Our student engineering society runs and demonstrates powered exoskeletons at outdoor trials and summer camps.
We need a lower limb powered exoskeleton that a member can wear, run in and show to visitors.

1. Each hip is powered forward and back: 17 N m rated through a stride, 41 N m peak, up to 960 degrees per second. It swings from at least 25 degrees back to 90 degrees forward.
2. The legs stay free otherwise: from standing, 8 degrees inward and 20 outward at the hip, 25 degrees of toe-out, and 105 degrees at the knee.
3. The knee returns lightly toward straight, with 3 to 6 N m at full bend. A second setting leaves the first 45 degrees free, for sitting.
4. Our wearers are about 1.8 m tall, 310 mm across the hips where a belt sits, and 930 to 980 mm round. Their thigh lengths differ by up to 60 mm.
5. It runs at 36 V for one hour on a charge, at an average of 70 W. It charges from our 42 V, 2 A chargers, which have a 5.5 by 2.1 mm plug.
6. It has no payload, and weighs at most 9 kg. It is at most 620 mm wide over the hips, for doorways.
7. The wearer can cut drive power with one hand and then walk on unpowered. Power must not return by itself.
8. It works outdoors at 25 °C, with sweat and light rain. Surfaces that a hand can reach stay below 60 °C.
9. It goes on and comes off without tools.
10. We need two complete units a year.

The maker is a prototype workshop with machining, welding, sheet cutting, sewing and several kinds of 3D printing. It has outside suppliers for castings, mouldings, gears, heat treatment, coatings and circuit boards.

## Design

**What the hip torque does to the rest**

The peak torque of 41 N m sets most loads. If the thigh is held 419 mm below the hip axis, it answers with 41/0.419 = 98 N. With the holding point at its highest, 333 mm down, that becomes 123 N. I also allow 100 N sideways at the 419 mm point, for a stumble: 42 N m across the drive. Two legs in opposite phase twist the waist structure against each other.

With no payload, legs that reach the ground would only carry their own weight, and would add ankles and foot plates. I hang everything from the waist and end the structure at the shank.

**Following a thigh whose joint is somewhere else**

A rigid arm from the drive to a thigh cuff is the simplest link. It fails because the axes don't coincide. The free sideways hinge stands 248 mm from the body's middle, and the wearer's hip joint about 90 mm. Twenty degrees of sideways swing then shifts the cuff along the arm by about 158 × sin 20° = 54 mm. Thigh length adds 60 mm.

So a cranked link brings a 28 mm tube in front of the thigh, and the tube slides in a guide on the knee brace. The slide has 195 mm of travel. A round tube also lets the thigh turn, which gives toe-out without another joint. A tube with a 1 mm wall is enough: with the guide at its lowest, 78 N × 240 mm gives 18.7 N m, or 34 MPa on a section modulus of 553 mm³.

The sideways hinge is a 10 mm stainless pin in two plastic bushes about 52 mm apart. Peak torque loads each with 41/0.052 = 790 N, or 8 MPa.

**A drive the wearer can walk against**

Direct drive would need 41 N m from the motor itself, eight times what a motor of this diameter gives. A 50:1 reducer would allow a tiny motor, but the leg would feel its rotor's inertia 2,500 times over. One planetary stage with 12, 36 and 84 teeth gives 8:1 and a factor of 64. I fit no brake, so an unpowered leg swings.

The motor gives 2.2 N m rated and 5.3 peak. After 3% gear loss that is 17 and 41 N m at the hip. Top speed asks 1,280 rpm. A winding that makes 5.3 N m from 30 A needs 5.3/(1.5 × 30) × 134 = 16 V per phase there, and a 36 V supply offers 36/√3 = 21 V. The winding's resistance takes about 2 V more at rated torque and 5 V at peak, and a nearly empty pack offers only 30/√3 = 17 V.

Each gear mesh carries 5.3/(3 × 0.0048) = 368 N. Sun and planets are hardened steel; the ring stays at about 30 HRC so that it can be shaped after turning. A four-point bearing, 50 × 66 × 8, takes the tilting: 42 N m on its 58 mm ball circle is 2 × 42/0.058 = 1.4 kN, against 5 kN.

The drum is the output arm. Six M4 screws clamp it through aluminium sleeves, because printed nylon would creep under their heads. At 2.5 N m they clamp with about 19 kN, and friction of 0.2 at 12 mm radius holds 45 N m. That margin is thin, so the three planet pins also run on into the drum.

The drum's plate is 9 mm thick over the hip stop, with a 3 mm fillet at its hub. With 6 and 2 mm, the sideways load would bring up to 51 MPa to its sharpest corner, against 42 to 48 for the nylon. Bending stress falls with the square of the thickness, which leaves 51 × (6/9)² = 23 MPa.

**A waist that twists**

Two 4 mm aluminium plates carry the drives, and a closed 20 × 30 × 1.5 tube joins them behind the back. Peak torque gives 41,000/(2 × 527 × 1.5) = 26 MPa of shear and about 2 degrees of twist. An open channel of the same wall would have under a hundredth of that torsional stiffness. Box arms back each plate from the drive to the tube. Their wall is 3 mm. With the tube's 1.5 mm, their front corner might see about 120 MPa beside a weld, and welded, this alloy yields at roughly 110 MPa. The thicker wall raises the section modulus sideways from 607 to 931 mm³, which leaves about 78 MPa. The price is a frame welded to one hip width.

**Returning the knee**

A torsion spring round the knee would be short, but its starting angle is awkward to change. I lay an extension spring along the shank instead. A 12-tooth, module 3 pinion on the thigh drives a rack 37.7 mm down over 120 degrees. With 2.5 mm of initial stretch, 40.2 mm × 5.9 N/mm × 18 mm gives 4.3 N m. Bolting the rack's end block in a second hole, 18.8 mm higher, leaves the spring slack for about 52 degrees. This costs a long housing beside the calf.

**Power, stopping and heat**

A 36 V, 2.5 Ah pack holds 90 Wh. It sits at the right front of the belt with the stop button above it, in reach of either hand. The controller sits behind. One stop contact turns off the power switches and their relay; the other tells the controller, which waits for a separate start button. Returned motor energy that the pack refuses goes to a 10 ohm resistor on the frame tube.

Each motor's driver board lies in the drive's foot, and all electric cables stay on the waist. None crosses a moving joint. The rotor encoder repeats every 45 degrees of hip, so a magnet in the drum marks the straight leg after each start.

Rated torque loses 39 W in the copper. A stride that swings to it each way averages about 20 W; at 0.64 W/K that is 31 K, or 56 °C outdoors. The driver boards read thermistors and cut the current back above the limits.

**Making four of most things a year**

No mould or die pays at this volume. Loaded, curved pieces such as drums, cranks, cuffs and brackets are nylon powder prints, which need no supports and are about equally strong in all directions. Boxes, lids and knobs are filament-printed PETG; the hip housings are ASA, because they lie on warm plates. Plates and side bars are laser-cut, with reamed holes where pins fit. The motor and output bearings sit in turned seats. Belt, pads, straps and the battery window's clear pane are cut flat.

**Putting it together and opening it again**

The frame is welded and anodised first. Rotor and gearbox are built aside, joined, and dowelled to the frame. Housings, controller, belt and battery follow, then drums and links. The finished knee braces slide onto the tubes last, and a cross pin keeps them there. The pack comes out after two screws, but charges in place.

**Check against the brief**

1. Torque: met by calculation, 17 and 41 N m. Held steadily, 17 N m would overheat the shell, so it is a stride rating. Speed: not shown on a low pack, which lacks the voltage at rated torque; field weakening has to be worked out, then tested. Swing: met, 30 back and 100 forward against 25 and 90.
2. Freedom: met, the joints allow about 11 degrees inward, 26 outward, 30 of toe-out and 120 at the knee, against 8, 20, 25 and 105. The sideways hinge lies 75 mm below the hip axis, so how far the brace shifts on the leg is to be tested.
3. Knee return: not shown yet. Stretch alone gives 4.3 N m. The second setting leaves 52 degrees free, and then gives only 2.3 N m at full bend. The spring's initial tension adds to both and must be specified: 41 to 96 N puts both within 3 to 6 N m.
4. Fit: the belt takes about 910 to 995 mm and is 2 × (168 − 13) = 310 mm wide inside, met. The slide's 195 mm exceeds the 54 + 22 + 60 = 136 mm for swing both ways and thigh lengths; its place for the shortest thigh has to be worked out from the wearers' measures, then tested on wearers.
5. Run time: 90/70 = 1.3 h on paper; the real average is to be tested. Charger: met, with a 5.5 by 2.1 mm socket and a 3 A fuse for 2 A.
6. Mass: a sum of the pieces comes to about 8.0 kg. To be weighed against 9. Width: met, 558 mm against 620.
7. Stop: not met yet, since its button isn't safe to reach until it moves, as below. Unpowered walking: provided for; drag to be tested. Power is planned to return only by the start button, also to be tested.
8. Heat: 56 °C estimated at the drives, from copper alone. Up to 60 °C only 35 × 0.64 − 20 = 2.4 W remains for iron, gears and driver board; their losses have to be worked out, then tested. Not met yet at the brake resistor: it lies open on the frame tube, and its surface and the tube's beside it are to be tested too. At 45 V it takes 45²/10 = 203 W in bursts, so it needs a vented guard that keeps hands off. The guard's distance and vents have to be worked out, so that it stays below 60 °C itself. The right drive's cable now crosses close behind the resistor and must be led round that guard. Rain and sweat: not met yet. Glands and downward vents protect the electronics, but the controller's cable bushes and upward-facing start button still need seals, and the stop button's contacts lie open and need a cover. All this is then to be tested. A clear pane is glued into the battery box's window, which would let rain in if it were open. Water that runs down the box also enters the lid's outer seam, and would stay in the lid without the two 4 mm drain holes in its outer corners.
9. Tool-free: met, with a cam buckle and hook-and-loop straps.
10. Two a year: met, without moulds or dies.

Weak spots, all still open:
- The frame arm's front corner may still see about 78 MPa beside a weld. That is below yield, but welded aluminium cracks at much less when the load repeats. The arm's life over repeated strides isn't shown yet and has to be worked out.
- The right crank passes the stop button with about 5 mm to spare at full inward swing. A hand on the button could be crushed, so the button must move to where a whole hand has room beside the crank and either hand still reaches it. That place, a bracket and the cable's way have to be worked out.
- Only 102 mm remains between the knee pads, so the brace suits slim legs. The society must tell us its wearers' knee widths; wider knees need the side bars set farther apart.

Open points:
- The model that follows has none of these yet: the stop button's new place and contact cover, the resistor's guard, the controller's seals.
- Frame arm, stop button, resistor guard, rain seals, knee width, spring tension, drive heat and top speed all hold up its release.

design.py (build123d, millimetres) builds the pieces and their assembly, and ends with product, the parts list, where each made piece names the folder of its shop programs. Its other words: bodies: what moves as one, the first standing still; joins: how the copies of a body hold; joints: a tree, each at 0 in the pose drawn; stops: copies that meet at the end of a range; couples: gears, screws, belts and cables; springs: their two ends; cables: drawn only; order: each copy with the way it comes from, and how far; show: about six seconds of the product at work; stands: false if it is held, hung or bolted down; mounted: what a wall, door or bench holds; bends: pressed aside as the other moves; yearly: how many are made in a year; spec: the ratings, loads, sizes and flows of such a product; drives: what moves each axis. Part 1 of 4:

FILE: design.py
"""Powered hip exoskeleton with spring knee braces.

The wearer faces -y, and his left is +x. Handed pieces are drawn for the left side and mirrored.
"""

import functools
import math

from build123d import *


HIP_HEIGHT = 818  # over the lowest point of the left brace
PELVIS_LEAN = 14
HIP_FLEXION = (18, -8)
HIP_ABDUCTION = (-6, -4)
GUIDE_DROP = (344, 354)  # abduction pin to the middle of the guide block
THIGH_TURN = 25  # outward, about the tube
KNEE_FLEXION = (7, 15)

# ---- Ranges, from standing straight
HIP_BACK, HIP_FORWARD, HIP_OVERRUN = 30, 100, 3
HIP_RATED, HIP_PEAK = 17, 41  # N m at the drum, after 3% lost in the gears
ADDUCTION_RANGE, ABDUCTION_RANGE = 22, 15  # the knee is under its hip joint at 11 inward, so the wearer has 11 inward and 26 outward
TURN_IN, TURN_OUT = 15, 30
KNEE_RANGE = 120
KNEE_FREE = 60  # bend without spring when the rack end is set to its upper hole

# ---- Belt and straps
BELT_T, BELT_H, BELT_Z = 3, 90, -7
SEAM_W, SEAM_DEEP, BELT_SEAMS, STRAP_SEAMS = 0.5, 0.3, (5, 9, 22), (-12, 13, 38, 63)  # stitch rows: from the edges, and along the strap
BELT_HALF, BELT_NOSE, BELT_SLANT = 168, 25, 35
BELT_FRONT, BELT_BACK = 152, 110  # from the hip axis
BELT_RADII = (75, 50, 52)  # front, hip and rear corners
BELT_TIP = -21  # its right end laps over the left one, to here on the left facet
BELT_DIP, BELT_LAP, BELT_LAP_PLAY = 3, 15, 0.3  # the left end dips by this angle, and runs on inside over the pad
BELT_SCREW_RISE = 28  # above and below the belt's middle
HIP_BELT_SCREWS = (-18, 50)
BOX_BELT_SCREWS = (-22, 30)
BACK_BELT_SCREWS = (-80, 80)
BELT_PAD_T, PAD_T = 10, 6
WEB_W, WEB_T = 38, 2  # standard 38 mm webbing
TAIL_LENGTH, TAIL_FOLD_AT, TAIL_SLANT, TAIL_FOLD, TAIL_R = 370, 102, 42, 110, 14
TAIL_TIP_R = 14
STRAP_WRAP = 24  # degrees that the belt strap follows the hip corner
BUCKLE_L, BUCKLE_WALL, BUCKLE_PADDLE = 12, 2.5, 28
BUCKLE_PIVOT, BUCKLE_BITE = (5.5, 1), 0.4
RIVET_AT, RIVET_RISE, KEEPER_W, KEEPER_T = -31, 26, 12, 2
REAR_TAIL_AT = (124, 8)
HANGING_TAIL, SHORT_TAIL, SHORT_TAIL_W, SHORT_TAIL_RISE = 250, 72, 25, 30

# ---- Waist frame
MOTOR_X = 200  # foot of each drive, from the middle
FRAME_T, FRAME_END, FRAME_TOP, FRAME_BOTTOM = 4, 138, 17, -44
FRAME_PORT_D, FRAME_EAR_D = 65, 13
CROSS_D, CROSS_H, CROSS_WALL, CROSS_Z = 20, 30, 1.5, -22  # closed tube that the two hips twist against each other: 26 MPa and 2 degrees at peak torque
ARM_W, ARM_WALL, ARM_FRONT = 15, 3, 44  # box section, as high as that tube, which backs each plate from the drive's foot to the tube
RIVET_NUT_HOLE, RIVET_NUT_HEAD = 6, 1
CROSS_FRONT = BELT_BACK + RIVET_NUT_HEAD

# ---- Hip housing and fin; x counts from the foot of the drive
HOUSING_FRONT, HOUSING_REAR, HOUSING_TOP, HOUSING_BOTTOM = -61, 80, 52, -63
HOUSING_BOSS_R, HOUSING_WALL, HOUSING_FLOOR = 56, 2.4, 7
HOUSING_PORT_D, HOUSING_EDGE_R, HOUSING_BLEND = 44, 4, (58.5, 18)
HOUSING_STEP, HOUSING_STEP_H = [(-14.5, -51), (-5, -42.5, 2), (-5, -34, 2), (-14.5, -34)], 8  # on top, beside the fin's front foot
LIP_REACH = 7  # stays under the pad when that is half squeezed
FOOT_SLEEVE, FOOT_SPOT_D = (8, 5), 12.6  # the sleeve takes a foot screw's clamp through the printed floor
PHASE_WAY = (16, 33, 14)  # width, reach and depth of the room for the phase leads' loop
CHANNEL_X, CHANNEL_Z, CHANNEL_W = -21, 11, 12  # the drive's cable: its gland in the rear wall, and its notch in the rib
ARM_PLAY, ARM_BEAD = 1, 4  # room beside the frame's arm, and for its welds
SPLASH_T, HOUSING_DRAIN = 1, (-12, 2.5)  # cover under the belt; place and size of the weep hole underneath
FIN_X, FIN_W, FIN_H, FIN_HALF, FIN_FOOT, FIN_Y = -24, 18, 37, 56, 14, 10
FIN_BAR = 12
TIE_Y, TIE_SLOT, TIE_W, TIE_T, TIE_HEAD = (30, -30), (5, 2.5), 3.6, 1.2, (6.4, 6.2, 4.6)  # cable ties round the right fin's bar
POWER_CABLE_D, THIN_CABLE_D = 7, 3.8
INDEX_R, INDEX_SENSOR, INDEX_MAGNET = 53, (4, 15), (4, 2)  # Hall switch under the hip axis; the drum's magnet passes it with the leg straight
PROBE_R, PROBE, PROBE_NOTCH = 39, (4, 15), (15, 5)  # thermistor ahead of the hip axis, its tip on the drive's foot; depth and width of its lead's notch

# ---- Battery box on the right front facet of the belt; x counts from the belt's face
BOX_AT = 25  # along the facet; box, lid and stop button lie inside the right crank's sweep at every hip angle
BOX_OUT, BOX_IN, BOX_HALF, BOX_TOP, BOX_BOTTOM, BOX_WALL = -67, -20, 50, 27, -56, 2  # drawn in close to the belt
BOX_CHAMFER = 12
SLEEVE_TOP, SLEEVE_BOTTOM = 43, -76
WINDOW_W, WINDOW_TOP = 15, -5
LID_LEDGE, LID_LEDGE_Z, LID_GROOVE = 16, -64, (1, 0.6)
LID_SCREWS, LID_FLOOR = ((BOX_IN / 2, -38), (BOX_IN / 2, 42)), 3
LID_DRAINS, LID_DRAIN_D = ((BOX_OUT + 2.2, -45.5), (BOX_OUT + 2.2, 45.5)), 4  # in the outer corners, clear of the pack's round ones
LID_HOOKS, LID_HOOK_W, LID_HOOK_Z, LID_HOOK_T, HOOK_RAIL = (-24, 24), 16, -62, 3, (38, -66)  # hold the lid's outer edge
STOP_Y, STOP_Z, STOP_TAB_R, STOP_TAB_T, STOP_BASE = 10, 43, 20, 4, 13
STOP_HOLE_D = 22.3  # standard 22 mm push-button panel hole
BATTERY = (42, 95, 68)  # ten 18650 cells in two rows
CUSHION, CUSHION_SQUEEZE, CUSHION_Y = (24, 24, 20), 0.25, -2  # foam that holds the pack down on the lid
ROOF_BEAM_Y = (-16, 32)
XT60, XT60_Y, XT30, PLUG_NOSE = (8, 16), 26, (16, 7), 6  # keyed plugs of the pack and the drives
BOX_CABLE_Z = 8  # the lead's gland in the rear wall

# ---- Cable gland M12 x 1.5
GLAND_D, GLAND_HOLE_D, GLAND_THREAD, GLAND_RING = 12, 12.2, 7, 1
GLAND_ACROSS, GLAND_HEXAGONS, GLAND_H = 15, ((GLAND_RING, 4), (6, 7.5)), 21  # foot and height of the body's hexagon and the dome nut's
GLAND_NUT = (18, 5)

# ---- Controller box on the back of the frame
CASE_W, CASE_H, CASE_D, CASE_WALL, CASE_Z = 224, 80, 40, 2, -14
CASE_POSTS = (213, 69)
CASE_SCREWS = (100, 16)
VENT_W, VENT_PITCH, HOOD_Y, HOOD_H = 3, 10, (10, 32), 5
BOARD_W, BOARD_H, BOARD_T, BOARD_LIFT = 144, 66, 1.6, 9
BOARD_HOLES = (134, 56)
GLAND_RISE, GLAND_PITCH, STOP_GLAND_RISE, DRIVE_GLAND_RISE, BRAKE_GLAND = 17, 30, 32, 22, (-24, 9)
POWER_BUSH, STOP_BUSH = (12.7, 11.4, 2.4, 15.7, 6.6, 16.5, 7.2), (8, 7.3, 1.6, 11, 4.8, 12, THIN_CABLE_D)  # hole, flats, panel, head, its height, length, cord
SWITCH_X, START_X, CHARGE_X, SWITCH_RISE = -18, -58, 37, 30
BOARD_PLUGS = {"battery": (BOARD_W / 2, 15), "right drive": (BOARD_W / 2, -15), "left drive": (-BOARD_W / 2, -15),
               "stop": (-2, 28), "main switch": (SWITCH_X, 10), "start": (START_X, 10), "charge": (CHARGE_X, 29), "brake": (20, -27)}

# ---- Brake resistor on the back of the frame's tube, which is its heat sink; 50 W aluminium case
BRAKE_X, BRAKE_BODY, BRAKE_LENGTH = -158, (49, 14, 15), 70
BRAKE_FOOT = (9.4, 14, 2.6)  # length, reach and thickness
BRAKE_HOLES, BRAKE_RIVET_D, BRAKE_HOLE_D = (39.7, 21.4), 3.2, 3.3

# ---- Hip drive, along its own axis from the foot
DRIVE_D, SHELL_D, GEARBOX_D, DRIVE_BORE = 92, 89, 85, 86
FOOT_T, SPIGOT_TOP, CHAMBER_D, CHAMBER_H = 2, 10.5, 70, 8
FOOT_CIRCLE, SHELL_SCREW_Z = 78, (FOOT_T + SPIGOT_TOP) / 2
FOOT_DOWEL, FOOT_DOWEL_ANGLES = (5, 10), (75, 285)
STATOR_D, STATOR_BORE, STATOR_Z, STATOR_L, STATOR_SLOTS = 76, 50, 14, 20, 36  # 12 kPa in the air gap and 39 W in the copper at rated torque
WINDING_OVERHANG = 2.5
PHASE_R, PHASE_ANGLES = 30.5, (80, 90, 100)
ROTOR_D, ROTOR_BORE, MAGNET_T, MAGNETS = 83, 79, 1, 42
ROTOR_BEARING = (10, 19, 5)  # 6800
VENT_CIRCLE, VENT_D, RIM_HOLE_D = 34.5, 12.5, 5.5
DRIVER_D, DRIVER_CIRCLE, DRIVER_Z = 64, 36, 2.9
MR30, PHASE_PLUG_R, PHASE_PLUG_H, INDEX_SOCKET_R, PROBE_SOCKET_R = (13, 6), 19.5, 5, 10, 13
HUB_Z, HUB_T, HUB_NECK_D = 37.5, 3, 14
SHIELD_Z, SHIELD_T, SHIELD_GAP = 41.2, 0.8, 0.2  # keeps the gears' grease out of the motor
MODULE, SUN_TEETH, PLANET_TEETH, RING_TEETH, GEAR_SHIFT, BACKLASH = 0.8, 12, 36, 84, 0.3, 0.05
RATIO = 1 + RING_TEETH / SUN_TEETH
PLANET_CIRCLE = MODULE * (SUN_TEETH + PLANET_TEETH)
GEAR_Z, GEAR_W, PLANET_W = 43.5, 9, 8
RING_D, HUB_BORE, SUN_SHANK_L = 76, 6, 12
SUN_PIN_D, SUN_PIN_L, SUN_PIN_Z = 2, 12, 35.7
PIN_D, PIN_SEAT_D, PIN_HEAD_D, PIN_HEAD_T, PIN_SHANK_L = 6, 5, 11, 1.2, 21
NEEDLE_BEARING_BORE, NEEDLE_BEARING_OD, NEEDLE_BEARING_L = PIN_D, 10, PLANET_W  # HK0608
NEEDLE_BEARING_NEEDLE, NEEDLE_BEARING_N, NEEDLE_BEARING_WALL = 1.5, 12, 0.5
PLANET_VENT_CIRCLE, PLANET_VENT_D = 17.5, 5
PLANET_PLAY, SHIM_D, SHIM_T = 0.2, 12, 0.5
MAIN_BEARING = (50, 66, 8)
MAIN_BEARING_Z, NOSE_D, RETAINER_CIRCLE = 54, 80, 73
RETAINER_T, FLANGE_D, FLANGE_T = 3, 55, 3
HIP_STOP_RADII, HIP_STOP_ARC, HIP_STOP_T, BUMPER_ARC = (28, 42), 136, 4, 10  # shut in under the drum's plate; arcs in degrees
OUTPUT_CIRCLE, CARRIER_BORE = 24, 14
PRESS, BEARING_PRESS, BOND = 0.03, 0.01, 0.02  # interference of a pin and of a small bearing's ring, and play for retaining compound
STATOR_TOP = STATOR_Z + STATOR_L
PLANET_Z = GEAR_Z + (GEAR_W - PLANET_W) / 2
CARRIER_Z = PLANET_Z + PLANET_W + SHIM_T
NOSE_Z = MAIN_BEARING_Z + MAIN_BEARING[2]
HIP_STOP_Z = NOSE_Z + RETAINER_T

# ---- Drum; x counts from the foot of the drive, angles from straight ahead over the top
DRUM_FACE, DRUM_PLATE, DRUM_R = 79, 11, 46
DRUM_STOP_GAP, DRUM_HUB_FILLET, GUARD_HAUNCH = 1, 3, 6  # the plate's room over the hip stop, and its blends into hub and guard
GUARD_IN, GUARD_OUT, GUARD_START = 49, 53, 1
GUARD_FRONT, GUARD_REAR = 38, 176
GUARD_HOLE_D, GUARD_COLUMNS, GUARD_ROWS = 5.5, (14, 29, 45, 61), (19, 4, -11, -26)
GUARD_REAR_ROWS = (187, 202)  # let the cooling air out again
GUARD_GROOVE, GUARD_GROOVE_DEEP = 2, 0.6
DRUM_SLEEVE_D, DRUM_SLEEVE_FLANGE, DRUM_SCREW_SINK = 7, (9, 1), 7  # bonded sleeves take the screws' clamp to the output flange
DRUM_PILOT = (13.7, 10)  # enters the planet carrier's bore
STOP_REACH = HIP_STOP_ARC / 2 + BUMPER_ARC + HIP_OVERRUN
STOP_LEDGE = (STOP_REACH + HIP_BACK, 360 - STOP_REACH - HIP_FORWARD)  # meets a bumper just beyond either end of the controller's range
BLOCK_BOTTOM, BLOCK_SEAM = -59, (-55, -54)
NECK_POCKET = [(3, -56.5, 1), (27.5, -56.5, 1), (27.5, -44, 0.5), (15, -49.7), (3, -51.7, 1)]

# ---- Abduction hinge
PIN_X, PIN_DROP = 48, 75
LUG_HALF, LUG_R = 30, 14
SHOE_Y, SHOE_SOLE = (-21, -5), (8, 16)  # the stop shoe, and where its soles meet the yoke's floor
HINGE_D, BUSH_D, BUSH_L, BUSH_FLANGE, BUSH_FLANGE_T = 10, 12, 10, 18, 1
YOKE_GAP, YOKE_HALF, YOKE_R, YOKE_W, YOKE_FLOOR, YOKE_BOTTOM = 31.3, 48, 19, 46, -28, -52
YOKE_EDGE_R = 2.5
HINGE_TIP, CLIP_Y = 73, 51
HINGE_BORE = (7, 68)  # from the rear end
TONGUE_W, TONGUE_D, TONGUE_WALL, TONGUE_TOP, TONGUE_BOTTOM = 20, 25, 1.5, -30, -122
TONGUE_PIN_Z, TONGUE_SCREW_Z = -42, -90
TONGUE_PIN_D, CROSS_HOLE_D, CLIP_HOLE_D = 5, 4.2, 2.5

# ---- Crank and thigh tube; z counts from the abduction pin
CRANK_IN, CRANK_FORWARD = 82, 158
CRANK_TOP, CRANK_MID, CRANK_BOTTOM, CRANK_BEND = -77, -156, -214, 24
CRANK_SECTIONS = ((30, 35, 6), (31, 36, 4), (35, 38, 3), (38, 38, 2), (36, 36, 2), (36, 36, 2))  # wide, deep, and how square
TUBE_D, TUBE_WALL, TUBE_SOCKET, TUBE_END = 28, 1, 32, -447
TUBE_SCREW_Z = -198
CRANK_WALL, CRANK_DRAIN_D = 2.5, 14  # the powder leaves through both sockets
CRANK_SEATS = (17.2, 17.3)  # spot faces of its two cross screws
PLUG_D, PLUG_END, PLUG_SPIGOT = 26, -492, 24
STOP_PIN_Z, STOP_PIN_D, STOP_PIN_L, STOP_PIN_TURN = -477, 5, 60, 35

# ---- Guide block and knee frame: origin in the knee's middle, x outward, y back, z up
GUIDE_W, GUIDE_DEEP, GUIDE_H, LINER_D, LINER_PLAY = 42, 40, 42, 32, 0.3
LINER_FLANGE_D, LINER_FLANGE_T, LINER_BARB, LINER_BARB_L = 35, 1.5, 0.35, 2.5
GUIDE_HIGHEST = 258  # drop at which the bracket meets the crank
KNEE_OFFSET = (4, 104, -86)
KNEE_SPLAY, KNEE_LEAN = 7, 3

# ---- Cuffs; angles count from straight ahead, outward
RIB_H, TRACK_H, CUFF_WALL, RIB_RISE, CUFF_WRAP, PAD_WRAP = 11, 39, 2, 2.5, 108, 77
CUFF_H = 3 * RIB_H + 2 * TRACK_H
RIB_GROOVE, RIB_NOTCH = (1.5, 0.8), (44, 5)  # along the middle rib; in the front of the two others
WING_ANGLES, WING_H = (48, 78), 30  # the shank cuff's rim rises toward each side bar
THIGH_TOP, THIGH_RADII, THIGH_SEAT = 171, (73, 68), 78
SHANK_TOP, SHANK_RADII, SHANK_SEAT = -78, (62, 57), 67
THIGH_BOSSES = ((42, 146), (42, 53), (72, 115.5))  # screw, knob
SHANK_BOSSES = ((34, -72), (55, -133), (31, -155))  # screw and two knobs
BOSS_D = 11
STRAP_SLOT, STRAP_SLOT_PITCH, STRAP_SLOTS = (19, 5), 26, 5
STRAP_LAP, STRAP_CLIMB = 68, 95  # degrees each side of the back: the hook-and-loop lap, and where the outer end begins to rise
STRAP_T, STRAP_EYE = 1.5, (13, 24)
PAD_SKIRT = 16
PULL_CORD, PULL_CORD_ANGLE = ((SHANK_RADII[0] + STRAP_T, -102), (76, -130), (96, -197)), -65  # radius and height: it hangs from the upper shank strap
KNEE_PAD_D, KNEE_PAD_T, BAR_PAD_T, BAR_PAD_Z = 54, 4, 3, 26  # foam between the leg and the hinges

# ---- Knee hinge and spring
BAR_W, BAR_WINDOW, BAR_HUB_R = 20, 10, 22
SHANK_BAR_T, THIGH_BAR_X, THIGH_BAR_T = 5, 61, 4
BAR_GRIP = 10  # a bar and its seat in the cuff
THIGH_BAR_HOLES, SHANK_BAR_HOLES, BAR_TIP = (65.5, 115.5), (-83.5, -132), 5.5
THIGH_BAR_WINDOWS, SHANK_BAR_WINDOWS = ((74, 107),), ((-60, -30), (-124, -92))
KNEE_BUSH_L, AXLE_HOLE_D, AXLE_HEAD, AXLE_PLAY, KNEE_SPACER_D = 6, 8, (15, 1.6), 0.2, 11
SHANK_BAR_X = THIGH_BAR_X - AXLE_PLAY - BUSH_FLANGE_T - SHANK_BAR_T
KNEE_STOP_R, KNEE_STOP_D, DOWEL_D, PINION_DOWELS = 15.5, 6, 4, ((-9.5, 0), (0, 9.5))
PINION_X = THIGH_BAR_X + THIGH_BAR_T
PINION_MODULE, PINION_TEETH, PINION_SHIFT, PINION_W, RACK_BACKLASH = 3, 12, 0.3, 14, 0.2
PINION_R = PINION_MODULE * PINION_TEETH / 2
RACK_LINE = PINION_R + PINION_SHIFT * PINION_MODULE
RACK_FRONT, RACK_W, RACK_DEEP, RACK_TOP, RACK_BOTTOM = RACK_LINE - PINION_MODULE, 12, 14, 43.5, -326
RACK_GAPS = range(-7, 5)
RACK_CHANNEL, RACK_WALL = (-284, -76), 1.5  # in its back
RACK_X = PINION_X + PINION_W / 2
DIAL_D, DIAL_W = 50, 19
DIAL_GAP, AXLE_WASHER_T, AXLE_NUT_H = 0.4, 1.6, 7  # the dial is a cap on the axle's end, over its lock nut
SPRING_X, SPRING_Y, SPRING_TOP, SPRING_BOTTOM = 95, RACK_FRONT + RACK_DEEP / 2, -87, -311
SPRING_D, SPRING_WIRE, SPRING_COILS, SPRING_HOOKS = 20, 3, 28, (4, 26)  # return legs of the upper and the lower hook
END_X, END_Y, END_Z = (60, 91), (9, 36), (-332, -290)
SPOOL_NECK_D, SPOOL_NECK, SPOOL_D, SPOOL_L = 9, 7, 13, 24
KNOB_D, KNOB_H, KNOB_TIP_D, KNOB_RIM = 23, 14, 11, 6

# ---- Thigh bracket and shank housing
BRACKET_TOP, BRACKET_BOTTOM, BRACKET_R, BRACKET_REAR = 157, 46, (101, 91), 106
BRACKET_SEATS = (97, 91, 88)  # radii on which its screws and knob bear
BRACKET_FALL = 17  # of its top edge toward the rear
BRACKET_SEAM = (50, 92, 64)  # a line from the knob to the rear: its first angle, its floor's radius and its height
BRACKET_FRONT = 31  # its front edge, from the tube's axis
BRACKET_POCKETS = ((34, 70, BRACKET_TOP - 9), (71.5, BRACKET_REAR - 1.5, BRACKET_TOP - BRACKET_FALL - 2))  # first and last angle, and roof
GUIDE_ROOT = (10, 9)  # width and depth of the root that joins the guide block's back to the shell
SKIN, RIM_WALL = 2, 3
KNOB_PAD_D, KNOB_PAD_T = KNOB_D + 5, 2.5  # backs a knob's seat
SHIN_TOP, SHIN_BOTTOM, SHIN_SEATS, SHIN_R = -63, -198, (76.5, 75, 75), 65.5
SHIN_FRONT, SHIN_CORNER_R = ((23, -58), (26, -70)), 7  # its front edge in plan, and that edge's upper corner
SHIN_POCKET_FRONT, SHIN_POST_ARC = ((25, -54), (28, -66.5)), 9  # the pocket's front in plan; degrees of solid behind the top screw's axis
SHIN_CUPS = (79, 76)  # radii at which the cups under its knobs meet the skin
CHUTE_X, CHUTE_Y, CHUTE_TOP, CHUTE_BOTTOM, CHUTE_SKIRT = (60, 112), (2, 39), -118, -246, -281
CHUTE_OPEN = 27  # along the cuff the chute's inner wall begins here, at its full thickness
GUIDE_BOTTOM, RACK_GUIDES, EAR_T = -264, (32, 16), 4.5
ANCHOR_Z, ANCHOR_H = -69, 13  # the housing's lug on the outer shank bar

INSERTS = {3: 4, 4: 6, 5: 8, 6: 8}  # thread: length; the hole is 1 mm over the thread
COUNTERSINKS = {3: 6.8, 4: 9}
CUT = Mode.SUBTRACT
SIDE = Plane.YZ  # sketches in y and z, drawn out along x
FRONT = Plane(origin=(0, 0, 0), x_dir=(1, 0, 0), z_dir=(0, -1, 0))  # in x and z, along -y
X, Y, Z = Vector(1, 0, 0), Vector(0, 1, 0), Vector(0, 0, 1)


# ======== Sketches and features that many pieces share

def polar(r, angle):
    return r * math.cos(math.radians(angle)), r * math.sin(math.radians(angle))


def circle_of(d, count, start=0):
    return [polar(d / 2, start + 360 * k / count) for k in range(count)]


def grid_of(w, h):
    return [(i * w / 2, j * h / 2) for i in (-1, 1) for j in (-1, 1)]


def over_hip(r, angle):
    """y and z at an angle from straight ahead over the top of the hip axis."""
    return polar(r, 180 - angle)


def round_leg(r, angle, z=0):
    """A point at an angle from straight ahead, outward round the leg."""
    return Vector(*polar(r, angle - 90), z)


def outline(points, plane=Plane.XY):
    """A closed sketch; a point's third value rounds that corner."""
    with BuildSketch(plane) as sketch:
        with BuildLine():
            Polyline([p[:2] for p in points], close=True)
        make_face()
        for p in points:
            if len(p) > 2:
                fillet(sketch.vertices().sort_by_distance((*p[:2], 0))[0], p[2])
    return sketch.sketch


def prism(points, plane, start, end, mode=Mode.ADD):
    extrude(outline(points, plane.offset(start)), end - start, dir=plane.z_dir, mode=mode)


def block(xs, ys, zs, mode=Mode.ADD, radius=0):
    corners = [(xs[0], ys[0]), (xs[1], ys[0]), (xs[1], ys[1]), (xs[0], ys[1])]
    prism([(*c, radius) if radius else c for c in corners], Plane.XY, min(zs), max(zs), mode)


def boss(at, way, d, length, mode=Mode.ADD):
    add(Solid.make_cylinder(d / 2, length, Plane(at, z_dir=way)), mode=mode)


def hole(at, way, d, depth):
    boss(at, way, d, depth, CUT)


def insert_hole(at, way, thread, depth=0):
    hole(at, way, thread + 1, depth or INSERTS[thread] + 2)


def countersink(at, way, d=3):
    """Seat of an ISO 10642 head."""
    r = COUNTERSINKS[d] / 2
    add(Solid.make_cone(r, d / 2, r - d / 2, Plane(at, z_dir=way)), mode=CUT)


def turned(profile):
    revolve(outline(profile, Plane.XZ), Axis.Z)


def sleeve(bore, outside, length):
    with BuildPart() as part:
        turned([(bore / 2, 0), (outside / 2, 0), (outside / 2, length), (bore / 2, length)])
    return part.part


def sector(r0, r1, a0, a1, plane=Plane.XY):
    with BuildSketch(plane) as sketch:
        with BuildLine():
            CenterArc((0, 0), r0, a0, a1 - a0)
            CenterArc((0, 0), r1, a0, a1 - a0)
            Line(polar(r0, a0), polar(r1, a0))
            Line(polar(r0, a1), polar(r1, a1))
        make_face()
    return sketch.sketch


def slot(length, width, plane, turn=0):
    with BuildSketch(plane) as sketch:
        SlotOverall(length, width, rotation=turn)
    return sketch.sketch


def band(start, heading, steps, thick, z):
    """Plan of a strip whose outer face begins at start and turns left: steps are (straight, angle, inner radius)."""
    at, way = Vector(*start), Vector(*polar(1, heading))
    inward = lambda way: way.rotate(Axis.Z, 90)
    with BuildSketch(Plane.XY.offset(z)) as sketch:
        with BuildLine():
            Line(at, at + inward(way) * thick)
            for straight, angle, radius in steps:
                if straight:
                    for offset in (0, thick):
                        Line(at + inward(way) * offset, at + inward(way) * offset + way * straight)
                    at += way * straight
                if angle:
                    centre = at + inward(way) * (radius + thick)
                    for r in (radius, radius + thick):
                        ThreePointArc([centre - inward(way).rotate(Axis.Z, a) * r for a in (0, angle / 2, angle)])
                    way = way.rotate(Axis.Z, angle)
                    at = centre - inward(way) * (radius + thick)
            Line(at, at + inward(way) * thick)
        make_face()
    return sketch.sketch


def flank(module, teeth, shift, thinning, root, tip):
    """Radius and half angle of a 20 degree involute tooth, at the foot, middle and tip of its flank."""
    pressure = math.radians(20)
    base = module * teeth / 2 * math.cos(pressure)
    involute = lambda a: math.tan(a) - a
    half = (math.pi / 2 + 2 * shift * math.tan(pressure) - thinning / module) / teeth + involute(pressure)
    foot = max(base, root)
    return [(r, math.degrees(half - involute(math.acos(base / r)))) for r in (foot, 0.6 * foot + 0.4 * tip, tip)]


def gear(module, teeth, shift, thinning, z, addendum=1, dedendum=1.25):
    """Outline of a spur gear with a tooth on the x axis."""
    root, tip = (module * (teeth / 2 + shift + h) for h in (-dedendum, addendum))
    side = flank(module, teeth, shift, thinning, root, tip)
    (foot, at_foot), at_tip, pitch = side[0], side[2][1], 360 / teeth
    edges = []
    for a in (k * pitch for k in range(teeth)):
        for hand in (-1, 1):
            edges.append(Edge.make_three_point_arc(*(polar(r, a + hand * half) for r, half in side)))
            if foot > root:
                edges.append(Edge.make_line(polar(root, a + hand * at_foot), polar(foot, a + hand * at_foot)))
        edges.append(Edge.make_three_point_arc(*(polar(tip, a + b) for b in (-at_tip, 0, at_tip))))
        edges.append(Edge.make_three_point_arc(*(polar(root, a + b) for b in (at_foot, pitch / 2, pitch - at_foot))))
    return Pos(0, 0, z) * Face(Wire(edges))


# ======== Belt and straps

HIP_CORNER = (BELT_HALF, -BELT_FRONT + (BELT_HALF - BELT_NOSE) * math.tan(math.radians(BELT_SLANT)))
BELT_TURNS = (BELT_SLANT, 90 - BELT_SLANT, 90)
BELT_TANGENTS = [r * math.tan(math.radians(a / 2)) for r, a in zip(BELT_RADII, BELT_TURNS)]
BELT_FLATS = (
    2 * (BELT_NOSE - BELT_TANGENTS[0]),
    math.dist((BELT_NOSE, -BELT_FRONT), HIP_CORNER) - BELT_TANGENTS[0] - BELT_TANGENTS[1],
    BELT_BACK - HIP_CORNER[1] - BELT_TANGENTS[1] - BELT_TANGENTS[2],
    2 * (BELT_HALF - BELT_TANGENTS[2]),
)
FACET = Vector(BELT_NOSE, -BELT_FRONT).rotate(Axis.Z, 90 - BELT_SLANT)  # x: the facet's distance; y: where it begins
FACET_END = FACET.Y + BELT_TANGENTS[0] + BELT_FLATS[1]
LEFT_FACET = Rot(0, 0, BELT_SLANT - 90) * Pos(FACET.X, 0, 0)
RIGHT_FACET = Rot(0, 0, 90 - BELT_SLANT) * Pos(-FACET.X, 0, 0)
BELT_ROWS = (BELT_Z - BELT_SCREW_RISE, BELT_Z + BELT_SCREW_RISE)
HIP_SCREWS = [Location(Plane((side * BELT_HALF, y, z), z_dir=(-side, 0, 0))) for side in (1, -1) for y in HIP_BELT_SCREWS for z in BELT_ROWS]
BOX_SCREWS = [RIGHT_FACET * Location(Plane((0, BOX_AT + y, z), z_dir=X)) for y in BOX_BELT_SCREWS for z in BELT_ROWS]
BELT_SCREWS = HIP_SCREWS + BOX_SCREWS
BELT_INSERTS = [place * Pos(0, 0, -SPLASH_T) for place in HIP_SCREWS] + BOX_SCREWS
BACK_SCREWS = [Location(Plane((x, BELT_BACK, CROSS_Z), z_dir=-Y)) for x in BACK_BELT_SCREWS]
BELT_RIVETS = [LEFT_FACET * Location(Plane((0, RIVET_AT, BELT_Z + way * RIVET_RISE), z_dir=-X)) for way in (1, -1)]
BELT_HOLES = [(BELT_SCREWS, 5.5), (BACK_SCREWS, 4.5), (BELT_RIVETS, 4.2)]
PAD_HOLES = [(BELT_SCREWS, 17), (BACK_SCREWS, 14)]
BELT_SEAM_ROWS = [BELT_Z + side * (BELT_H / 2 - edge) for side in (-1, 1) for edge in BELT_SEAMS]

# The left end slides under the right one until that reaches the strap's seam: 9 of take-up, and 75 to let out.
FACET_START = FACET_END - BELT_FLATS[1]
UNDER_SLANT = BELT_SLANT - BELT_DIP
UNDER_WAY, UNDER_IN = (Vector(*polar(1, UNDER_SLANT + a)) for a in (0, 90))
UNDER_END = (LEFT_FACET * Pos(-BELT_RADII[1], FACET_END)).position - UNDER_IN * BELT_RADII[1]  # where it leaves the hip corner
UNDER_TIP = (RIGHT_FACET * Pos(BELT_T + BELT_PAD_T + BELT_LAP_PLAY, FACET_START + BELT_LAP)).position
UNDER_CORNER = Axis(UNDER_TIP, polar(1, -BELT_SLANT)).intersect(Plane(UNDER_END, z_dir=UNDER_IN))
UNDER_FLATS = [(end - UNDER_CORNER).length - BELT_RADII[0] * math.tan(math.radians(BELT_SLANT + UNDER_SLANT) / 2) for end in (UNDER_TIP, UNDER_END)]


def waist_steps(inset):
    """From the left facet round the back to the right one, for a layer whose inner face lies inset inside the belt's outer one."""
    _, hip, rear = (radius - inset for radius in BELT_RADII)
    return [(UNDER_FLATS[1], BELT_TURNS[1] + BELT_DIP, hip), (BELT_FLATS[2], BELT_TURNS[2], rear), (BELT_FLATS[3], BELT_TURNS[2], rear), (BELT_FLATS[2], BELT_TURNS[1], hip)]


def belt_plan(thick=BELT_T):
    nose = BELT_RADII[0] - thick
    steps = [(UNDER_FLATS[0], BELT_SLANT + UNDER_SLANT, nose), *waist_steps(thick), (BELT_FLATS[1], BELT_SLANT, nose), (BELT_FLATS[0], BELT_SLANT, nose), (BELT_TIP - FACET_START, 0, 0)]
    return (UNDER_TIP.X, UNDER_TIP.Y), -BELT_SLANT, steps, thick


def belt_pad_plan():
    start = UNDER_END - UNDER_WAY * UNDER_FLATS[1] + UNDER_IN * BELT_T
    return (start.X, start.Y), UNDER_SLANT, [*waist_steps(BELT_T + BELT_PAD_T), (BELT_FLATS[1], 0, 0)], BELT_PAD_T


def waist_layer(plan, holes, depth):
    with BuildPart() as layer:
        extrude(band(*plan, BELT_Z - BELT_H / 2), BELT_H, dir=Z)
        for places, d in holes:
            for place in places:
                hole(place.position, Plane(place).z_dir, d, depth + 1)
    return layer.part


def make_belt():
    plain = waist_layer(belt_plan(), BELT_HOLES, BELT_T)
    with BuildPart() as belt:
        add(plain)
        for z in BELT_SEAM_ROWS:
            extrude(band(*belt_plan(SEAM_DEEP), z - SEAM_W / 2), SEAM_W, dir=Z, mode=CUT)
    return belt.part


def make_belt_pad():
    return waist_layer(belt_pad_plan(), PAD_HOLES, BELT_T + BELT_PAD_T)


def make_strap_keeper():
    half, gap, end = WEB_W / 2 + 0.5, WEB_T + 0.5, RIVET_RISE + 6
    side = [(0, half), (0, end), (KEEPER_T, end, 0.8), (KEEPER_T, half + KEEPER_T), (gap + KEEPER_T, half + KEEPER_T, 1.5)]
    with BuildPart() as keeper:
        prism([(gap, half), *side, *((x, -z, *r) for x, z, *r in side[::-1]), (gap, -half)], FRONT, -KEEPER_W / 2, KEEPER_W / 2)
        for way in (1, -1):
            hole((0, 0, way * RIVET_RISE), X, 4.2, KEEPER_T)
    return keeper.part


def tail_point(along, up, out):
    """Where a point of the flat belt strap lies once its tail has folded over: along runs to the tip, out from the belt."""
    across, ruling = Vector(*polar(1, 90 - TAIL_SLANT)), Vector(*polar(1, -TAIL_SLANT))
    flat, middle = Vector(along - TAIL_FOLD_AT, up), TAIL_R + WEB_T / 2
    angle = min(max(flat.dot(across) / middle, 0), math.radians(TAIL_FOLD))
    rest, r = flat.dot(across) - angle * middle, TAIL_R + WEB_T - out
    spot = across * (r * math.sin(angle) + rest * math.cos(angle)) + ruling * flat.dot(ruling)
    return Vector(TAIL_R + WEB_T - r * math.cos(angle) + rest * math.sin(angle), -TAIL_FOLD_AT - spot.X, spot.Y)


def fold_line(angle, up):
    """Place along the flat strap at which the fold has turned by this angle."""
    return TAIL_FOLD_AT + (math.radians(angle) * (TAIL_R + WEB_T / 2) - up * math.cos(math.radians(TAIL_SLANT))) / math.sin(math.radians(TAIL_SLANT))


def make_belt_strap():
    half = WEB_W / 2
    section = lambda a: Wire.make_polygon([tail_point(fold_line(a, up), up, out) for up, out in ((-half, 0), (half, 0), (half, WEB_T), (-half, WEB_T))])
    with BuildPart() as strap:
        prism([(FACET_END, -half), (FACET_END, half), (-fold_line(0, half), half), (-fold_line(0, -half), -half)], SIDE, 0, WEB_T)
        extrude(band((WEB_T, FACET_END), 90, [(0, STRAP_WRAP, BELT_RADII[1])], WEB_T, -half), WEB_W, dir=Z)
        add(Solid.make_loft([section(TAIL_FOLD * k / 10) for k in range(11)]))
        root = tail_point(TAIL_LENGTH, 0, 0)
        tail = Plane(root, x_dir=root - tail_point(TAIL_LENGTH - 1, 0, 0), z_dir=tail_point(TAIL_LENGTH, 0, 1) - root)
        up = tail.y_dir.dot(tail_point(TAIL_LENGTH, half, 0) - root)
        prism([(fold_line(TAIL_FOLD, -half) - TAIL_LENGTH, -up), (0, -up, TAIL_TIP_R), (0, up, TAIL_TIP_R), (fold_line(TAIL_FOLD, half) - TAIL_LENGTH, up)], tail, 0, WEB_T)
        for y in STRAP_SEAMS:
            block((WEB_T - SEAM_DEEP, WEB_T), (y - SEAM_W / 2, y + SEAM_W / 2), (2 - half, half - 2), CUT)
    return strap.part


BUCKLE_STRAP_STEPS = [(0, 14, BELT_RADII[0]), (BELT_FLATS[0], 16, BELT_RADII[0])]


def buckle_strap_plan():
    wrap = BUCKLE_STRAP_STEPS[0][1]
    start = Vector(-BUCKLE_STRAP_STEPS[1][0] / 2, BELT_RADII[0] - BELT_FRONT) + Vector(*polar(BELT_RADII[0] + WEB_T, -90 - wrap))
    return (start.X, start.Y), -wrap, BUCKLE_STRAP_STEPS, WEB_T


def make_buckle_strap():
    with BuildPart() as strap:
        extrude(band(*buckle_strap_plan(), -WEB_W / 2), WEB_W, dir=Z)
    return strap.part


def make_buckle_frame():
    half, top = WEB_W / 2 + 0.5, BUCKLE_PIVOT[0] + 3.5
    with BuildPart() as frame:
        block((-BUCKLE_WALL, top), (-BUCKLE_L / 2, BUCKLE_L / 2), (-half - BUCKLE_WALL, half + BUCKLE_WALL), radius=1.5)
        block((0, top), (-BUCKLE_L, BUCKLE_L), (-half, half), CUT)
        boss((*BUCKLE_PIVOT, -half), Z, 3, 2 * half)
    return frame.part


def make_buckle_cam():
    """Its jaw lies ahead of the pivot, so the belt's pull draws it tighter; pressing the paddle lets go."""
    jaw, top = WEB_T - BUCKLE_BITE, BUCKLE_PIVOT[0] + 3.5
    with BuildPart() as cam:
        prism([(jaw, -2.5), (jaw, -0.5), (WEB_T + 1.5, 4), (top - 2.5, 7), (top - 2.5, BUCKLE_PADDLE, 1), (top, BUCKLE_PADDLE, 1), (top, -3.5, 2)], Plane.XY, -WEB_W / 2, WEB_W / 2)
        hole((*BUCKLE_PIVOT, -WEB_W / 2), Z, 3.1, WEB_W)
    return cam.part


def tail_outline(length, width):
    return [(-12, -width / 2, 4), (length, -width / 2, width / 2.5), (length, width / 2, width / 2.5), (-12, width / 2, 4)]


def strap_tail(length, width):
    with BuildPart() as tail:
        prism(tail_outline(length, width), Plane.XY, 0, WEB_T)
        hole((0, 0, 0), Z, 4.5, WEB_T)
    return tail.part


def make_hanging_strap():
    return strap_tail(HANGING_TAIL, WEB_W)


def make_short_strap():
    return strap_tail(SHORT_TAIL, SHORT_TAIL_W)


# ======== Waist frame, hip housings and fins

FOOT_SCREWS = circle_of(FOOT_CIRCLE, 6, 30)
FOOT_DOWELS = [polar(FOOT_CIRCLE / 2, angle) for angle in FOOT_DOWEL_ANGLES]
FRAME_DOWELS, FRAME_DOWEL_D = [over_hip(FOOT_CIRCLE / 2, angle) for angle in FOOT_DOWEL_ANGLES], FOOT_DOWEL[0] + 0.1
CASE_NUTS = [(x, CROSS_Z + z) for x, z in grid_of(*CASE_SCREWS)]
CROSS_NUTS = [*(((x, CROSS_FRONT, CROSS_Z), -Y) for x in BACK_BELT_SCREWS), *(((x, CROSS_FRONT + CROSS_D, z), Y) for x, z in CASE_NUTS)]
BRAKE_RIVETS = grid_of(*BRAKE_HOLES)[::3]
CROSS_RIVETS = [(BRAKE_X - x, CROSS_FRONT + CROSS_D, CROSS_Z + z) for x, z in BRAKE_RIVETS]
HOUSING_IN = BELT_HALF - MOTOR_X
FIN_SCREWS = [FIN_Y + way * (FIN_HALF + FIN_FOOT / 2) for way in (-1, 1)]


def make_frame_plate():  # x back and y up, from the hip axis
    with BuildPart() as plate:
        with BuildSketch():
            Circle(DRIVE_D / 2)
            add(outline([(0, FRAME_BOTTOM), (FRAME_END, FRAME_BOTTOM, 6), (FRAME_END, FRAME_TOP, 6), (0, FRAME_TOP)]))
            fillet(vertices().sort_by_distance((DRIVE_D / 2, FRAME_TOP, 0))[0], 20)
            with Locations((0, DRIVE_D / 8 - INDEX_R)):
                SlotCenterToCenter(DRIVE_D / 4, FRAME_EAR_D, rotation=90)
            Circle(FRAME_PORT_D / 2, mode=CUT)
            with Locations((CROSS_FRONT + CROSS_D / 2, CROSS_Z)):  # locates the tube for welding
                Rectangle(CROSS_D + 0.2, CROSS_H + 0.2, mode=CUT)
            with Locations(*FOOT_SCREWS, REAR_TAIL_AT, (0, -INDEX_R), (-PROBE_R, 0)):
                Circle(2.25, mode=CUT)
            with Locations(*FRAME_DOWELS):
                Circle(FRAME_DOWEL_D / 2, mode=CUT)
        extrude(amount=FRAME_T)
    return plate.part


def make_frame_tube():
    with BuildPart() as tube:
        with BuildSketch(SIDE), Locations((CROSS_FRONT + CROSS_D / 2, CROSS_Z)):
            Rectangle(CROSS_D, CROSS_H)
            Rectangle(CROSS_D - 2 * CROSS_WALL, CROSS_H - 2 * CROSS_WALL, mode=CUT)
        extrude(amount=MOTOR_X, both=True)
        for at, way in CROSS_NUTS:
            hole(at, -way, RIVET_NUT_HOLE, CROSS_WALL)
        for at in CROSS_RIVETS:
            hole(at, -Y, BRAKE_HOLE_D, CROSS_WALL)
    return tube.part


def make_frame_arm():
    with BuildPart() as arm:
        with BuildSketch():
            Rectangle(ARM_W, CROSS_H)
            Rectangle(ARM_W - 2 * ARM_WALL, CROSS_H - 2 * ARM_WALL, mode=CUT)
        extrude(amount=CROSS_FRONT - ARM_FRONT)
    return arm.part


def make_index_sensor():
    return dowel(*INDEX_SENSOR)


def make_case_thermistor():
    return dowel(*PROBE)


def belt_lips(xs, ys, top, bottom):
    """Two ledges that take the belt between them."""
    block(xs, ys, (BELT_Z + BELT_H / 2 + 0.5, top), radius=2)
    block(xs, ys, (bottom, BELT_Z - BELT_H / 2 - 0.5), radius=2)

@functools.cache
def make_left_hip_housing():
    face, wall = -FRAME_T, HOUSING_WALL
    arm_x, arm_y, arm_half = face - ARM_W - ARM_PLAY, ARM_FRONT - ARM_PLAY, CROSS_H / 2 + ARM_BEAD
    front_rib, rear_rib = ((y - wall, y + wall) for y in HIP_BELT_SCREWS)
    plan = lambda k: [(HOUSING_IN - k, HOUSING_FRONT + 5 + k), (HOUSING_IN + 8, HOUSING_FRONT + 1.2 * k), (face - k, HOUSING_FRONT + 18 + k),
                      (face - k, HOUSING_REAR - 6 - k), (face - 6 - k, HOUSING_REAR - k), (HOUSING_IN - k, HOUSING_REAR - k)]
    with BuildPart() as housing:
        prism([(*p, HOUSING_EDGE_R) if 0 < k < 5 else p for k, p in enumerate(plan(0))], Plane.XY, HOUSING_BOTTOM, HOUSING_TOP)
        add(Solid.make_cone(HOUSING_BOSS_R, *HOUSING_BLEND, Plane((face, 0, 0), x_dir=(0, -1, -1), z_dir=-X), 90))  # blends the boss into the slanted front
        prism(plan(wall), Plane.XY, HOUSING_BOTTOM + wall, HOUSING_TOP - wall, CUT)
        boss((face, 0, 0), -X, 2 * HOUSING_BOSS_R, HOUSING_FLOOR)
        prism(HOUSING_STEP, Plane.XY, HOUSING_TOP, HOUSING_TOP + HOUSING_STEP_H)
        belt_lips((HOUSING_IN - LIP_REACH, HOUSING_IN + wall), (HOUSING_FRONT + 5, HOUSING_REAR), HOUSING_TOP, HOUSING_BOTTOM)
        for z in BELT_ROWS:  # a grid of ribs ties the bosses of the belt's screws to the walls
            prism(plan(1), Plane.XY, z - wall / 2, z + wall / 2)
        for y in HIP_BELT_SCREWS:
            block((HOUSING_IN, face - 1), (y - wall / 2, y + wall / 2), (HOUSING_BOTTOM + 1, HOUSING_TOP - 1))
            for z in BELT_ROWS:
                boss((HOUSING_IN, y, z), X, 12, face - 1 - HOUSING_IN)
                insert_hole((HOUSING_IN, y, z), X, 5)
        block((HOUSING_IN - 2, HOUSING_IN + SPLASH_T), (HOUSING_FRONT, HOUSING_REAR), (BELT_Z - BELT_H / 2 - 0.5, BELT_Z + BELT_H / 2 + 0.5), CUT)  # seat of the splash cover
        # a walled pocket takes the frame's arm
        prism([(arm_x - wall, arm_y - wall), (face - 1, arm_y - wall), *plan(1)[3:5], (arm_x - wall, HOUSING_REAR - 1)], Plane.XY, CROSS_Z - arm_half - wall, CROSS_Z + arm_half + wall)
        block((arm_x, face), (arm_y, HOUSING_REAR), (CROSS_Z - arm_half, CROSS_Z + arm_half), CUT)
        for y in FIN_SCREWS:
            block((HOUSING_IN, FIN_X), (y - 5, y + 5), (HOUSING_TOP - 10, HOUSING_TOP))
            boss((FIN_X, y, HOUSING_TOP), -Z, 11, 10)
            insert_hole((FIN_X, y, HOUSING_TOP), -Z, 4)
        boss((face, 0, -INDEX_R), -X, 9, HOUSING_FLOOR + 2)
        hole((face, 0, -INDEX_R), -X, INDEX_SENSOR[0] + 0.1, HOUSING_FLOOR + 2)
        for y, z in FOOT_SCREWS:
            hole((face, y, z), -X, FOOT_SLEEVE[0] + 0.2, FOOT_SLEEVE[1])
            hole((face - FOOT_SLEEVE[1], y, z), -X, FOOT_SPOT_D, 40)
        block((face - PHASE_WAY[2], face - FOOT_SLEEVE[1]), (-FOOT_SPOT_D / 2, FOOT_SPOT_D / 2), (-FOOT_CIRCLE / 2, FOOT_CIRCLE / 2), CUT)  # no feather edge toward the leads' way
        hole((face, 0, 0), -X, HOUSING_PORT_D, HOUSING_FLOOR)
        prism([(*grid_of(PHASE_WAY[0], 2 * PHASE_WAY[1])[k], 3) for k in (0, 1, 3, 2)], SIDE, face - PHASE_WAY[2], face, CUT)
        hole((face, -PROBE_R, 0), -X, PROBE[0] + 0.1, HOUSING_FLOOR)
        block((HOUSING_IN, HOUSING_IN + PROBE_NOTCH[0]), front_rib, (-PROBE_NOTCH[1] / 2, PROBE_NOTCH[1] / 2), CUT)
        block((HOUSING_IN, CHANNEL_X + CHANNEL_W / 2), rear_rib, (2, 2 + CHANNEL_W), CUT)
        hole((CHANNEL_X, HOUSING_REAR, CHANNEL_Z), -Y, GLAND_HOLE_D, wall)
        block((HOUSING_IN, CHANNEL_X + GLAND_NUT[0] / 2 + 0.3), (HOUSING_REAR - wall - GLAND_THREAD, HOUSING_REAR - wall), (0, BELT_ROWS[1] + wall), CUT)  # room for the gland's nut
        hole((CHANNEL_X, HOUSING_DRAIN[0], HOUSING_BOTTOM), Z, HOUSING_DRAIN[1], wall)
    return housing.part


def make_right_hip_housing():
    return mirror(make_left_hip_housing(), Plane.YZ)


def make_splash_cover():  # x back and y up, from the hip axis
    with BuildPart() as cover:
        block((HOUSING_FRONT + 5, HOUSING_REAR), (BELT_Z - BELT_H / 2, BELT_Z + BELT_H / 2), (0, SPLASH_T))
        boss((0, FOOT_CIRCLE / 2, 0), Z, FOOT_SPOT_D - 0.6, SPLASH_T)  # shuts the way to the top foot screw
        for at in ((y, z, 0) for y in HIP_BELT_SCREWS for z in BELT_ROWS):
            hole(at, Z, 5.5, SPLASH_T)
    return cover.part


def make_hip_fin():
    end, foot, under = FIN_HALF + FIN_FOOT, 8, FIN_H - FIN_BAR
    with BuildPart() as fin:
        prism([(-end, 0), (end, 0), (end, foot, 2), (FIN_HALF, foot, 2), (FIN_HALF - 3, FIN_H, 9),
               (3 - FIN_HALF, FIN_H, 9), (-FIN_HALF, foot, 2), (-end, foot, 2)], SIDE, -FIN_W / 2, FIN_W / 2)
        chamfer([e for e in fin.faces().sort_by(Axis.X)[-1].edges() if e.center().Z > 1], 1.5)
        prism([(12 - FIN_HALF, 3, 4), (FIN_HALF - 12, 3, 4), (FIN_HALF - 14, under, 6), (14 - FIN_HALF, under, 6)], SIDE, 4 - FIN_W / 2, FIN_W, CUT)
        for y in TIE_Y:
            block((-FIN_W, 0), (y - TIE_SLOT[0] / 2, y + TIE_SLOT[0] / 2), (under - TIE_SLOT[1], under), CUT)
        for y in FIN_SCREWS:
            hole((0, y - FIN_Y, 0), Z, 4.5, foot)
            hole((0, y - FIN_Y, 4), Z, 8.2, foot)
    return fin.part


def make_cable_tie():  # drawn tight round the fin's bar and the two leads, its head in the fin's pocket
    half, under = FIN_W / 2, FIN_H - FIN_BAR
    reach, r = half + POWER_CABLE_D, POWER_CABLE_D / 2
    bundle = outline([(-half, under), (reach, under, r), (reach, under + 5, r), (half + 3, FIN_H, 2), (-half, FIN_H)])
    with BuildPart() as tie:
        with BuildSketch(FRONT):
            add(bundle)
            offset(amount=TIE_T)
            add(bundle, mode=CUT)
        extrude(amount=TIE_W / 2, both=True)
        block((0, TIE_HEAD[0]), (-TIE_HEAD[1] / 2, TIE_HEAD[1] / 2), (under - TIE_HEAD[2], under), radius=1.2)
    return tie.part


def make_cable_gland():  # body, seals and dome nut in one, tightened on the cable
    r, rim = GLAND_D / 2, GLAND_ACROSS / 2 - 0.3
    with BuildPart() as gland:
        turned([(0, -GLAND_THREAD), (r - 0.7, -GLAND_THREAD), (r, 0.7 - GLAND_THREAD), (r, 0), (rim, 0), (rim, GLAND_RING), (r, GLAND_RING), (r, GLAND_H / 2),
                (rim, GLAND_H / 2), (rim, GLAND_H, 3), (0, GLAND_H)])
        for z, height in GLAND_HEXAGONS:
            with BuildSketch(Plane.XY.offset(z)):
                RegularPolygon(GLAND_ACROSS / 2, 6, major_radius=False)
            extrude(amount=height)
        hole((0, 0, -GLAND_THREAD), Z, POWER_CABLE_D, GLAND_THREAD + GLAND_H)
    return gland.part


# ======== Battery box with the stop button

BATTERY_AT = ((BOX_OUT + BOX_IN) / 2, 0, SLEEVE_BOTTOM)
BATTERY_TOP = SLEEVE_BOTTOM + BATTERY[2]
ROOF_BEAM_Z = BATTERY_TOP + CUSHION[2] * (1 - CUSHION_SQUEEZE)
BATTERY_PLUG_AT, BATTERY_PLUG_H = (BATTERY_AT[0], XT60_Y, BATTERY_TOP + 8), 14
WINDOW_L = WINDOW_TOP - BOX_BOTTOM + WINDOW_W  # its lower end runs out through the box's bottom edge
WINDOW = Plane((BATTERY_AT[0], -BOX_HALF, WINDOW_TOP - WINDOW_L / 2), x_dir=Z, z_dir=Y)


def make_battery_box():
    wall = BOX_WALL
    profile = lambda k: [(k - BOX_HALF, BOX_BOTTOM - k), (BOX_HALF - k, BOX_BOTTOM - k), (BOX_HALF - k, BOX_TOP - k),
                         (BOX_CHAMFER - BOX_HALF + k / 2, BOX_TOP - k), (k - BOX_HALF, BOX_TOP - BOX_CHAMFER - k / 2)]
    plan = lambda k: [(BOX_IN, 8 - BOX_HALF + k), (BOX_IN / 2, 1.3 * k - BOX_HALF - 7), (k, k - BOX_HALF), (k, BOX_HALF - k), (BOX_IN, BOX_HALF - k)]
    with BuildPart() as box:
        prism(plan(0), Plane.XY, SLEEVE_BOTTOM, SLEEVE_TOP)
        prism([(max(x, BOX_IN + 2), y) for x, y in plan(wall)], Plane.XY, SLEEVE_BOTTOM + wall, SLEEVE_TOP - wall, CUT)
        belt_lips((-wall, LIP_REACH), (4 - BOX_HALF, BOX_HALF), SLEEVE_TOP, BELT_Z - BELT_H / 2 - 6)
        for y in BOX_BELT_SCREWS:  # ribs with bosses for the belt's screws
            block((BOX_IN + 1, 0), (y - 1, y + 1), (SLEEVE_BOTTOM + 1, SLEEVE_TOP - 1))
            for z in BELT_ROWS:
                boss((0, y, z), -X, 12, -BOX_IN - 1)
                insert_hole((0, y, z), -X, 5)
        for x, y in LID_SCREWS:
            block((BOX_IN + 1, x + 5), (y - 4.5, y + 6), (SLEEVE_BOTTOM, SLEEVE_BOTTOM + 9))
            insert_hole((x, y, SLEEVE_BOTTOM), Z, 3)
        prism(profile(0), SIDE, BOX_OUT, BOX_IN)
        prism(profile(wall), SIDE, BOX_OUT + wall, BOX_IN - wall, CUT)
        # a beam under the roof backs the stop button's tab, seats the cushion, and holds the plug onto which the pack slides
        block((BOX_OUT + 1, BOX_IN - 1), ROOF_BEAM_Y, (ROOF_BEAM_Z, BOX_TOP - 1))
        plug_body(XT60, BATTERY_PLUG_AT, BATTERY_PLUG_H, -0.25, CUT)
        block((BOX_OUT + 1, BOX_IN - 1), (-XT60_Y - 2, 2 - XT60_Y), (BATTERY_TOP + 1, BOX_TOP - 1))  # meets the plug of a pack that is the wrong way round
        block((BOX_OUT, BOX_OUT + wall), (-HOOK_RAIL[0], HOOK_RAIL[0]), (HOOK_RAIL[1], BOX_BOTTOM))
        for y in LID_HOOKS:
            block((BOX_OUT, BOX_OUT + wall), (y - LID_HOOK_W / 2 - 0.5, y + LID_HOOK_W / 2 + 0.5), (LID_HOOK_Z, LID_HOOK_Z + LID_HOOK_T + 0.5), CUT)
        extrude(slot(WINDOW_L, WINDOW_W, WINDOW), wall, mode=CUT)
        top = STOP_Z + STOP_TAB_R
        prism([(STOP_Y - STOP_TAB_R - 6, BOX_TOP - 1), (STOP_Y + STOP_TAB_R + 6, BOX_TOP - 1), (STOP_Y + STOP_TAB_R, top, 15), (STOP_Y - STOP_TAB_R, top, 15)],
              SIDE, BOX_OUT, BOX_OUT + STOP_TAB_T)
        hole((BOX_OUT, STOP_Y, STOP_Z), X, STOP_HOLE_D, STOP_TAB_T)
        hole((BATTERY_AT[0], BOX_HALF, BOX_CABLE_Z), -Y, GLAND_HOLE_D, wall)
    return box.part


def make_window_pane():  # x up from the window's middle, z into the box
    with BuildPart() as pane:
        extrude(slot(WINDOW_L - 0.1, WINDOW_W - 0.1, Plane.XY), BOX_WALL)
        block((-WINDOW_L, BOX_BOTTOM - WINDOW.origin.Z), (-WINDOW_W, WINDOW_W), (-1, BOX_WALL + 1), CUT)
    return pane.part


def make_battery_lid():
    wall, under = BOX_WALL, SLEEVE_BOTTOM - LID_FLOOR
    with BuildPart() as lid:
        block((BOX_OUT - 3, BOX_IN - 0.4), (-BOX_HALF - 3, BOX_HALF + 1), (under, BOX_BOTTOM), radius=2)
        block((BOX_OUT - 0.3, BOX_IN), (wall - BOX_HALF, BOX_HALF - wall), (SLEEVE_BOTTOM, BOX_BOTTOM), CUT)
        for y in LID_HOOKS:
            block((BOX_OUT - 1, BOX_OUT + wall), (y - LID_HOOK_W / 2, y + LID_HOOK_W / 2), (LID_HOOK_Z, LID_HOOK_Z + LID_HOOK_T))
        block((BOX_IN - wall, -4), (4 - BOX_HALF, BOX_HALF), (under, SLEEVE_BOTTOM), radius=2)
        grip, ledge = BOX_OUT - LID_LEDGE, LID_LEDGE_Z  # the finger ledge that pulls the lid off
        prism([(BOX_OUT - 1, ledge), (grip, ledge, 1), (grip, under), (grip + 3, under), (grip + 3, ledge - 3), (BOX_OUT - 1, ledge - 3)], FRONT, -BOX_HALF, BOX_HALF - 4)
        block((BOX_OUT, BOX_IN), (-BOX_HALF - 3, LID_GROOVE[1] - BOX_HALF - 3), (ledge - LID_GROOVE[0], ledge), CUT)  # a line across its front
        for x, y in LID_SCREWS:
            hole((x, y, under), Z, 3.4, LID_FLOOR)
        for x, y in LID_DRAINS:
            hole((x, y, under), Z, LID_DRAIN_D, LID_FLOOR)
    return lid.part


def plug_body(size, at, height, inset=0, mode=Mode.ADD):
    """A plug or its socket, keyed by two cut corners."""
    w, d = (half / 2 - inset for half in size)
    prism([(-w, -d), (w, -d), (w, d - 1.5), (w - 1.5, d), (1.5 - w, d), (-w, d - 1.5)], Plane(at), min(height, 0), max(height, 0), mode)


def make_battery():
    with BuildPart() as pack:
        block((-BATTERY[0] / 2, BATTERY[0] / 2), (-BATTERY[1] / 2, BATTERY[1] / 2), (0, BATTERY[2]), radius=8)
        plug_body(XT60, (0, XT60_Y, BATTERY[2]), 8)
        plug_body(XT60, (0, XT60_Y, BATTERY[2] + 8), -PLUG_NOSE, 1, CUT)
    return pack.part
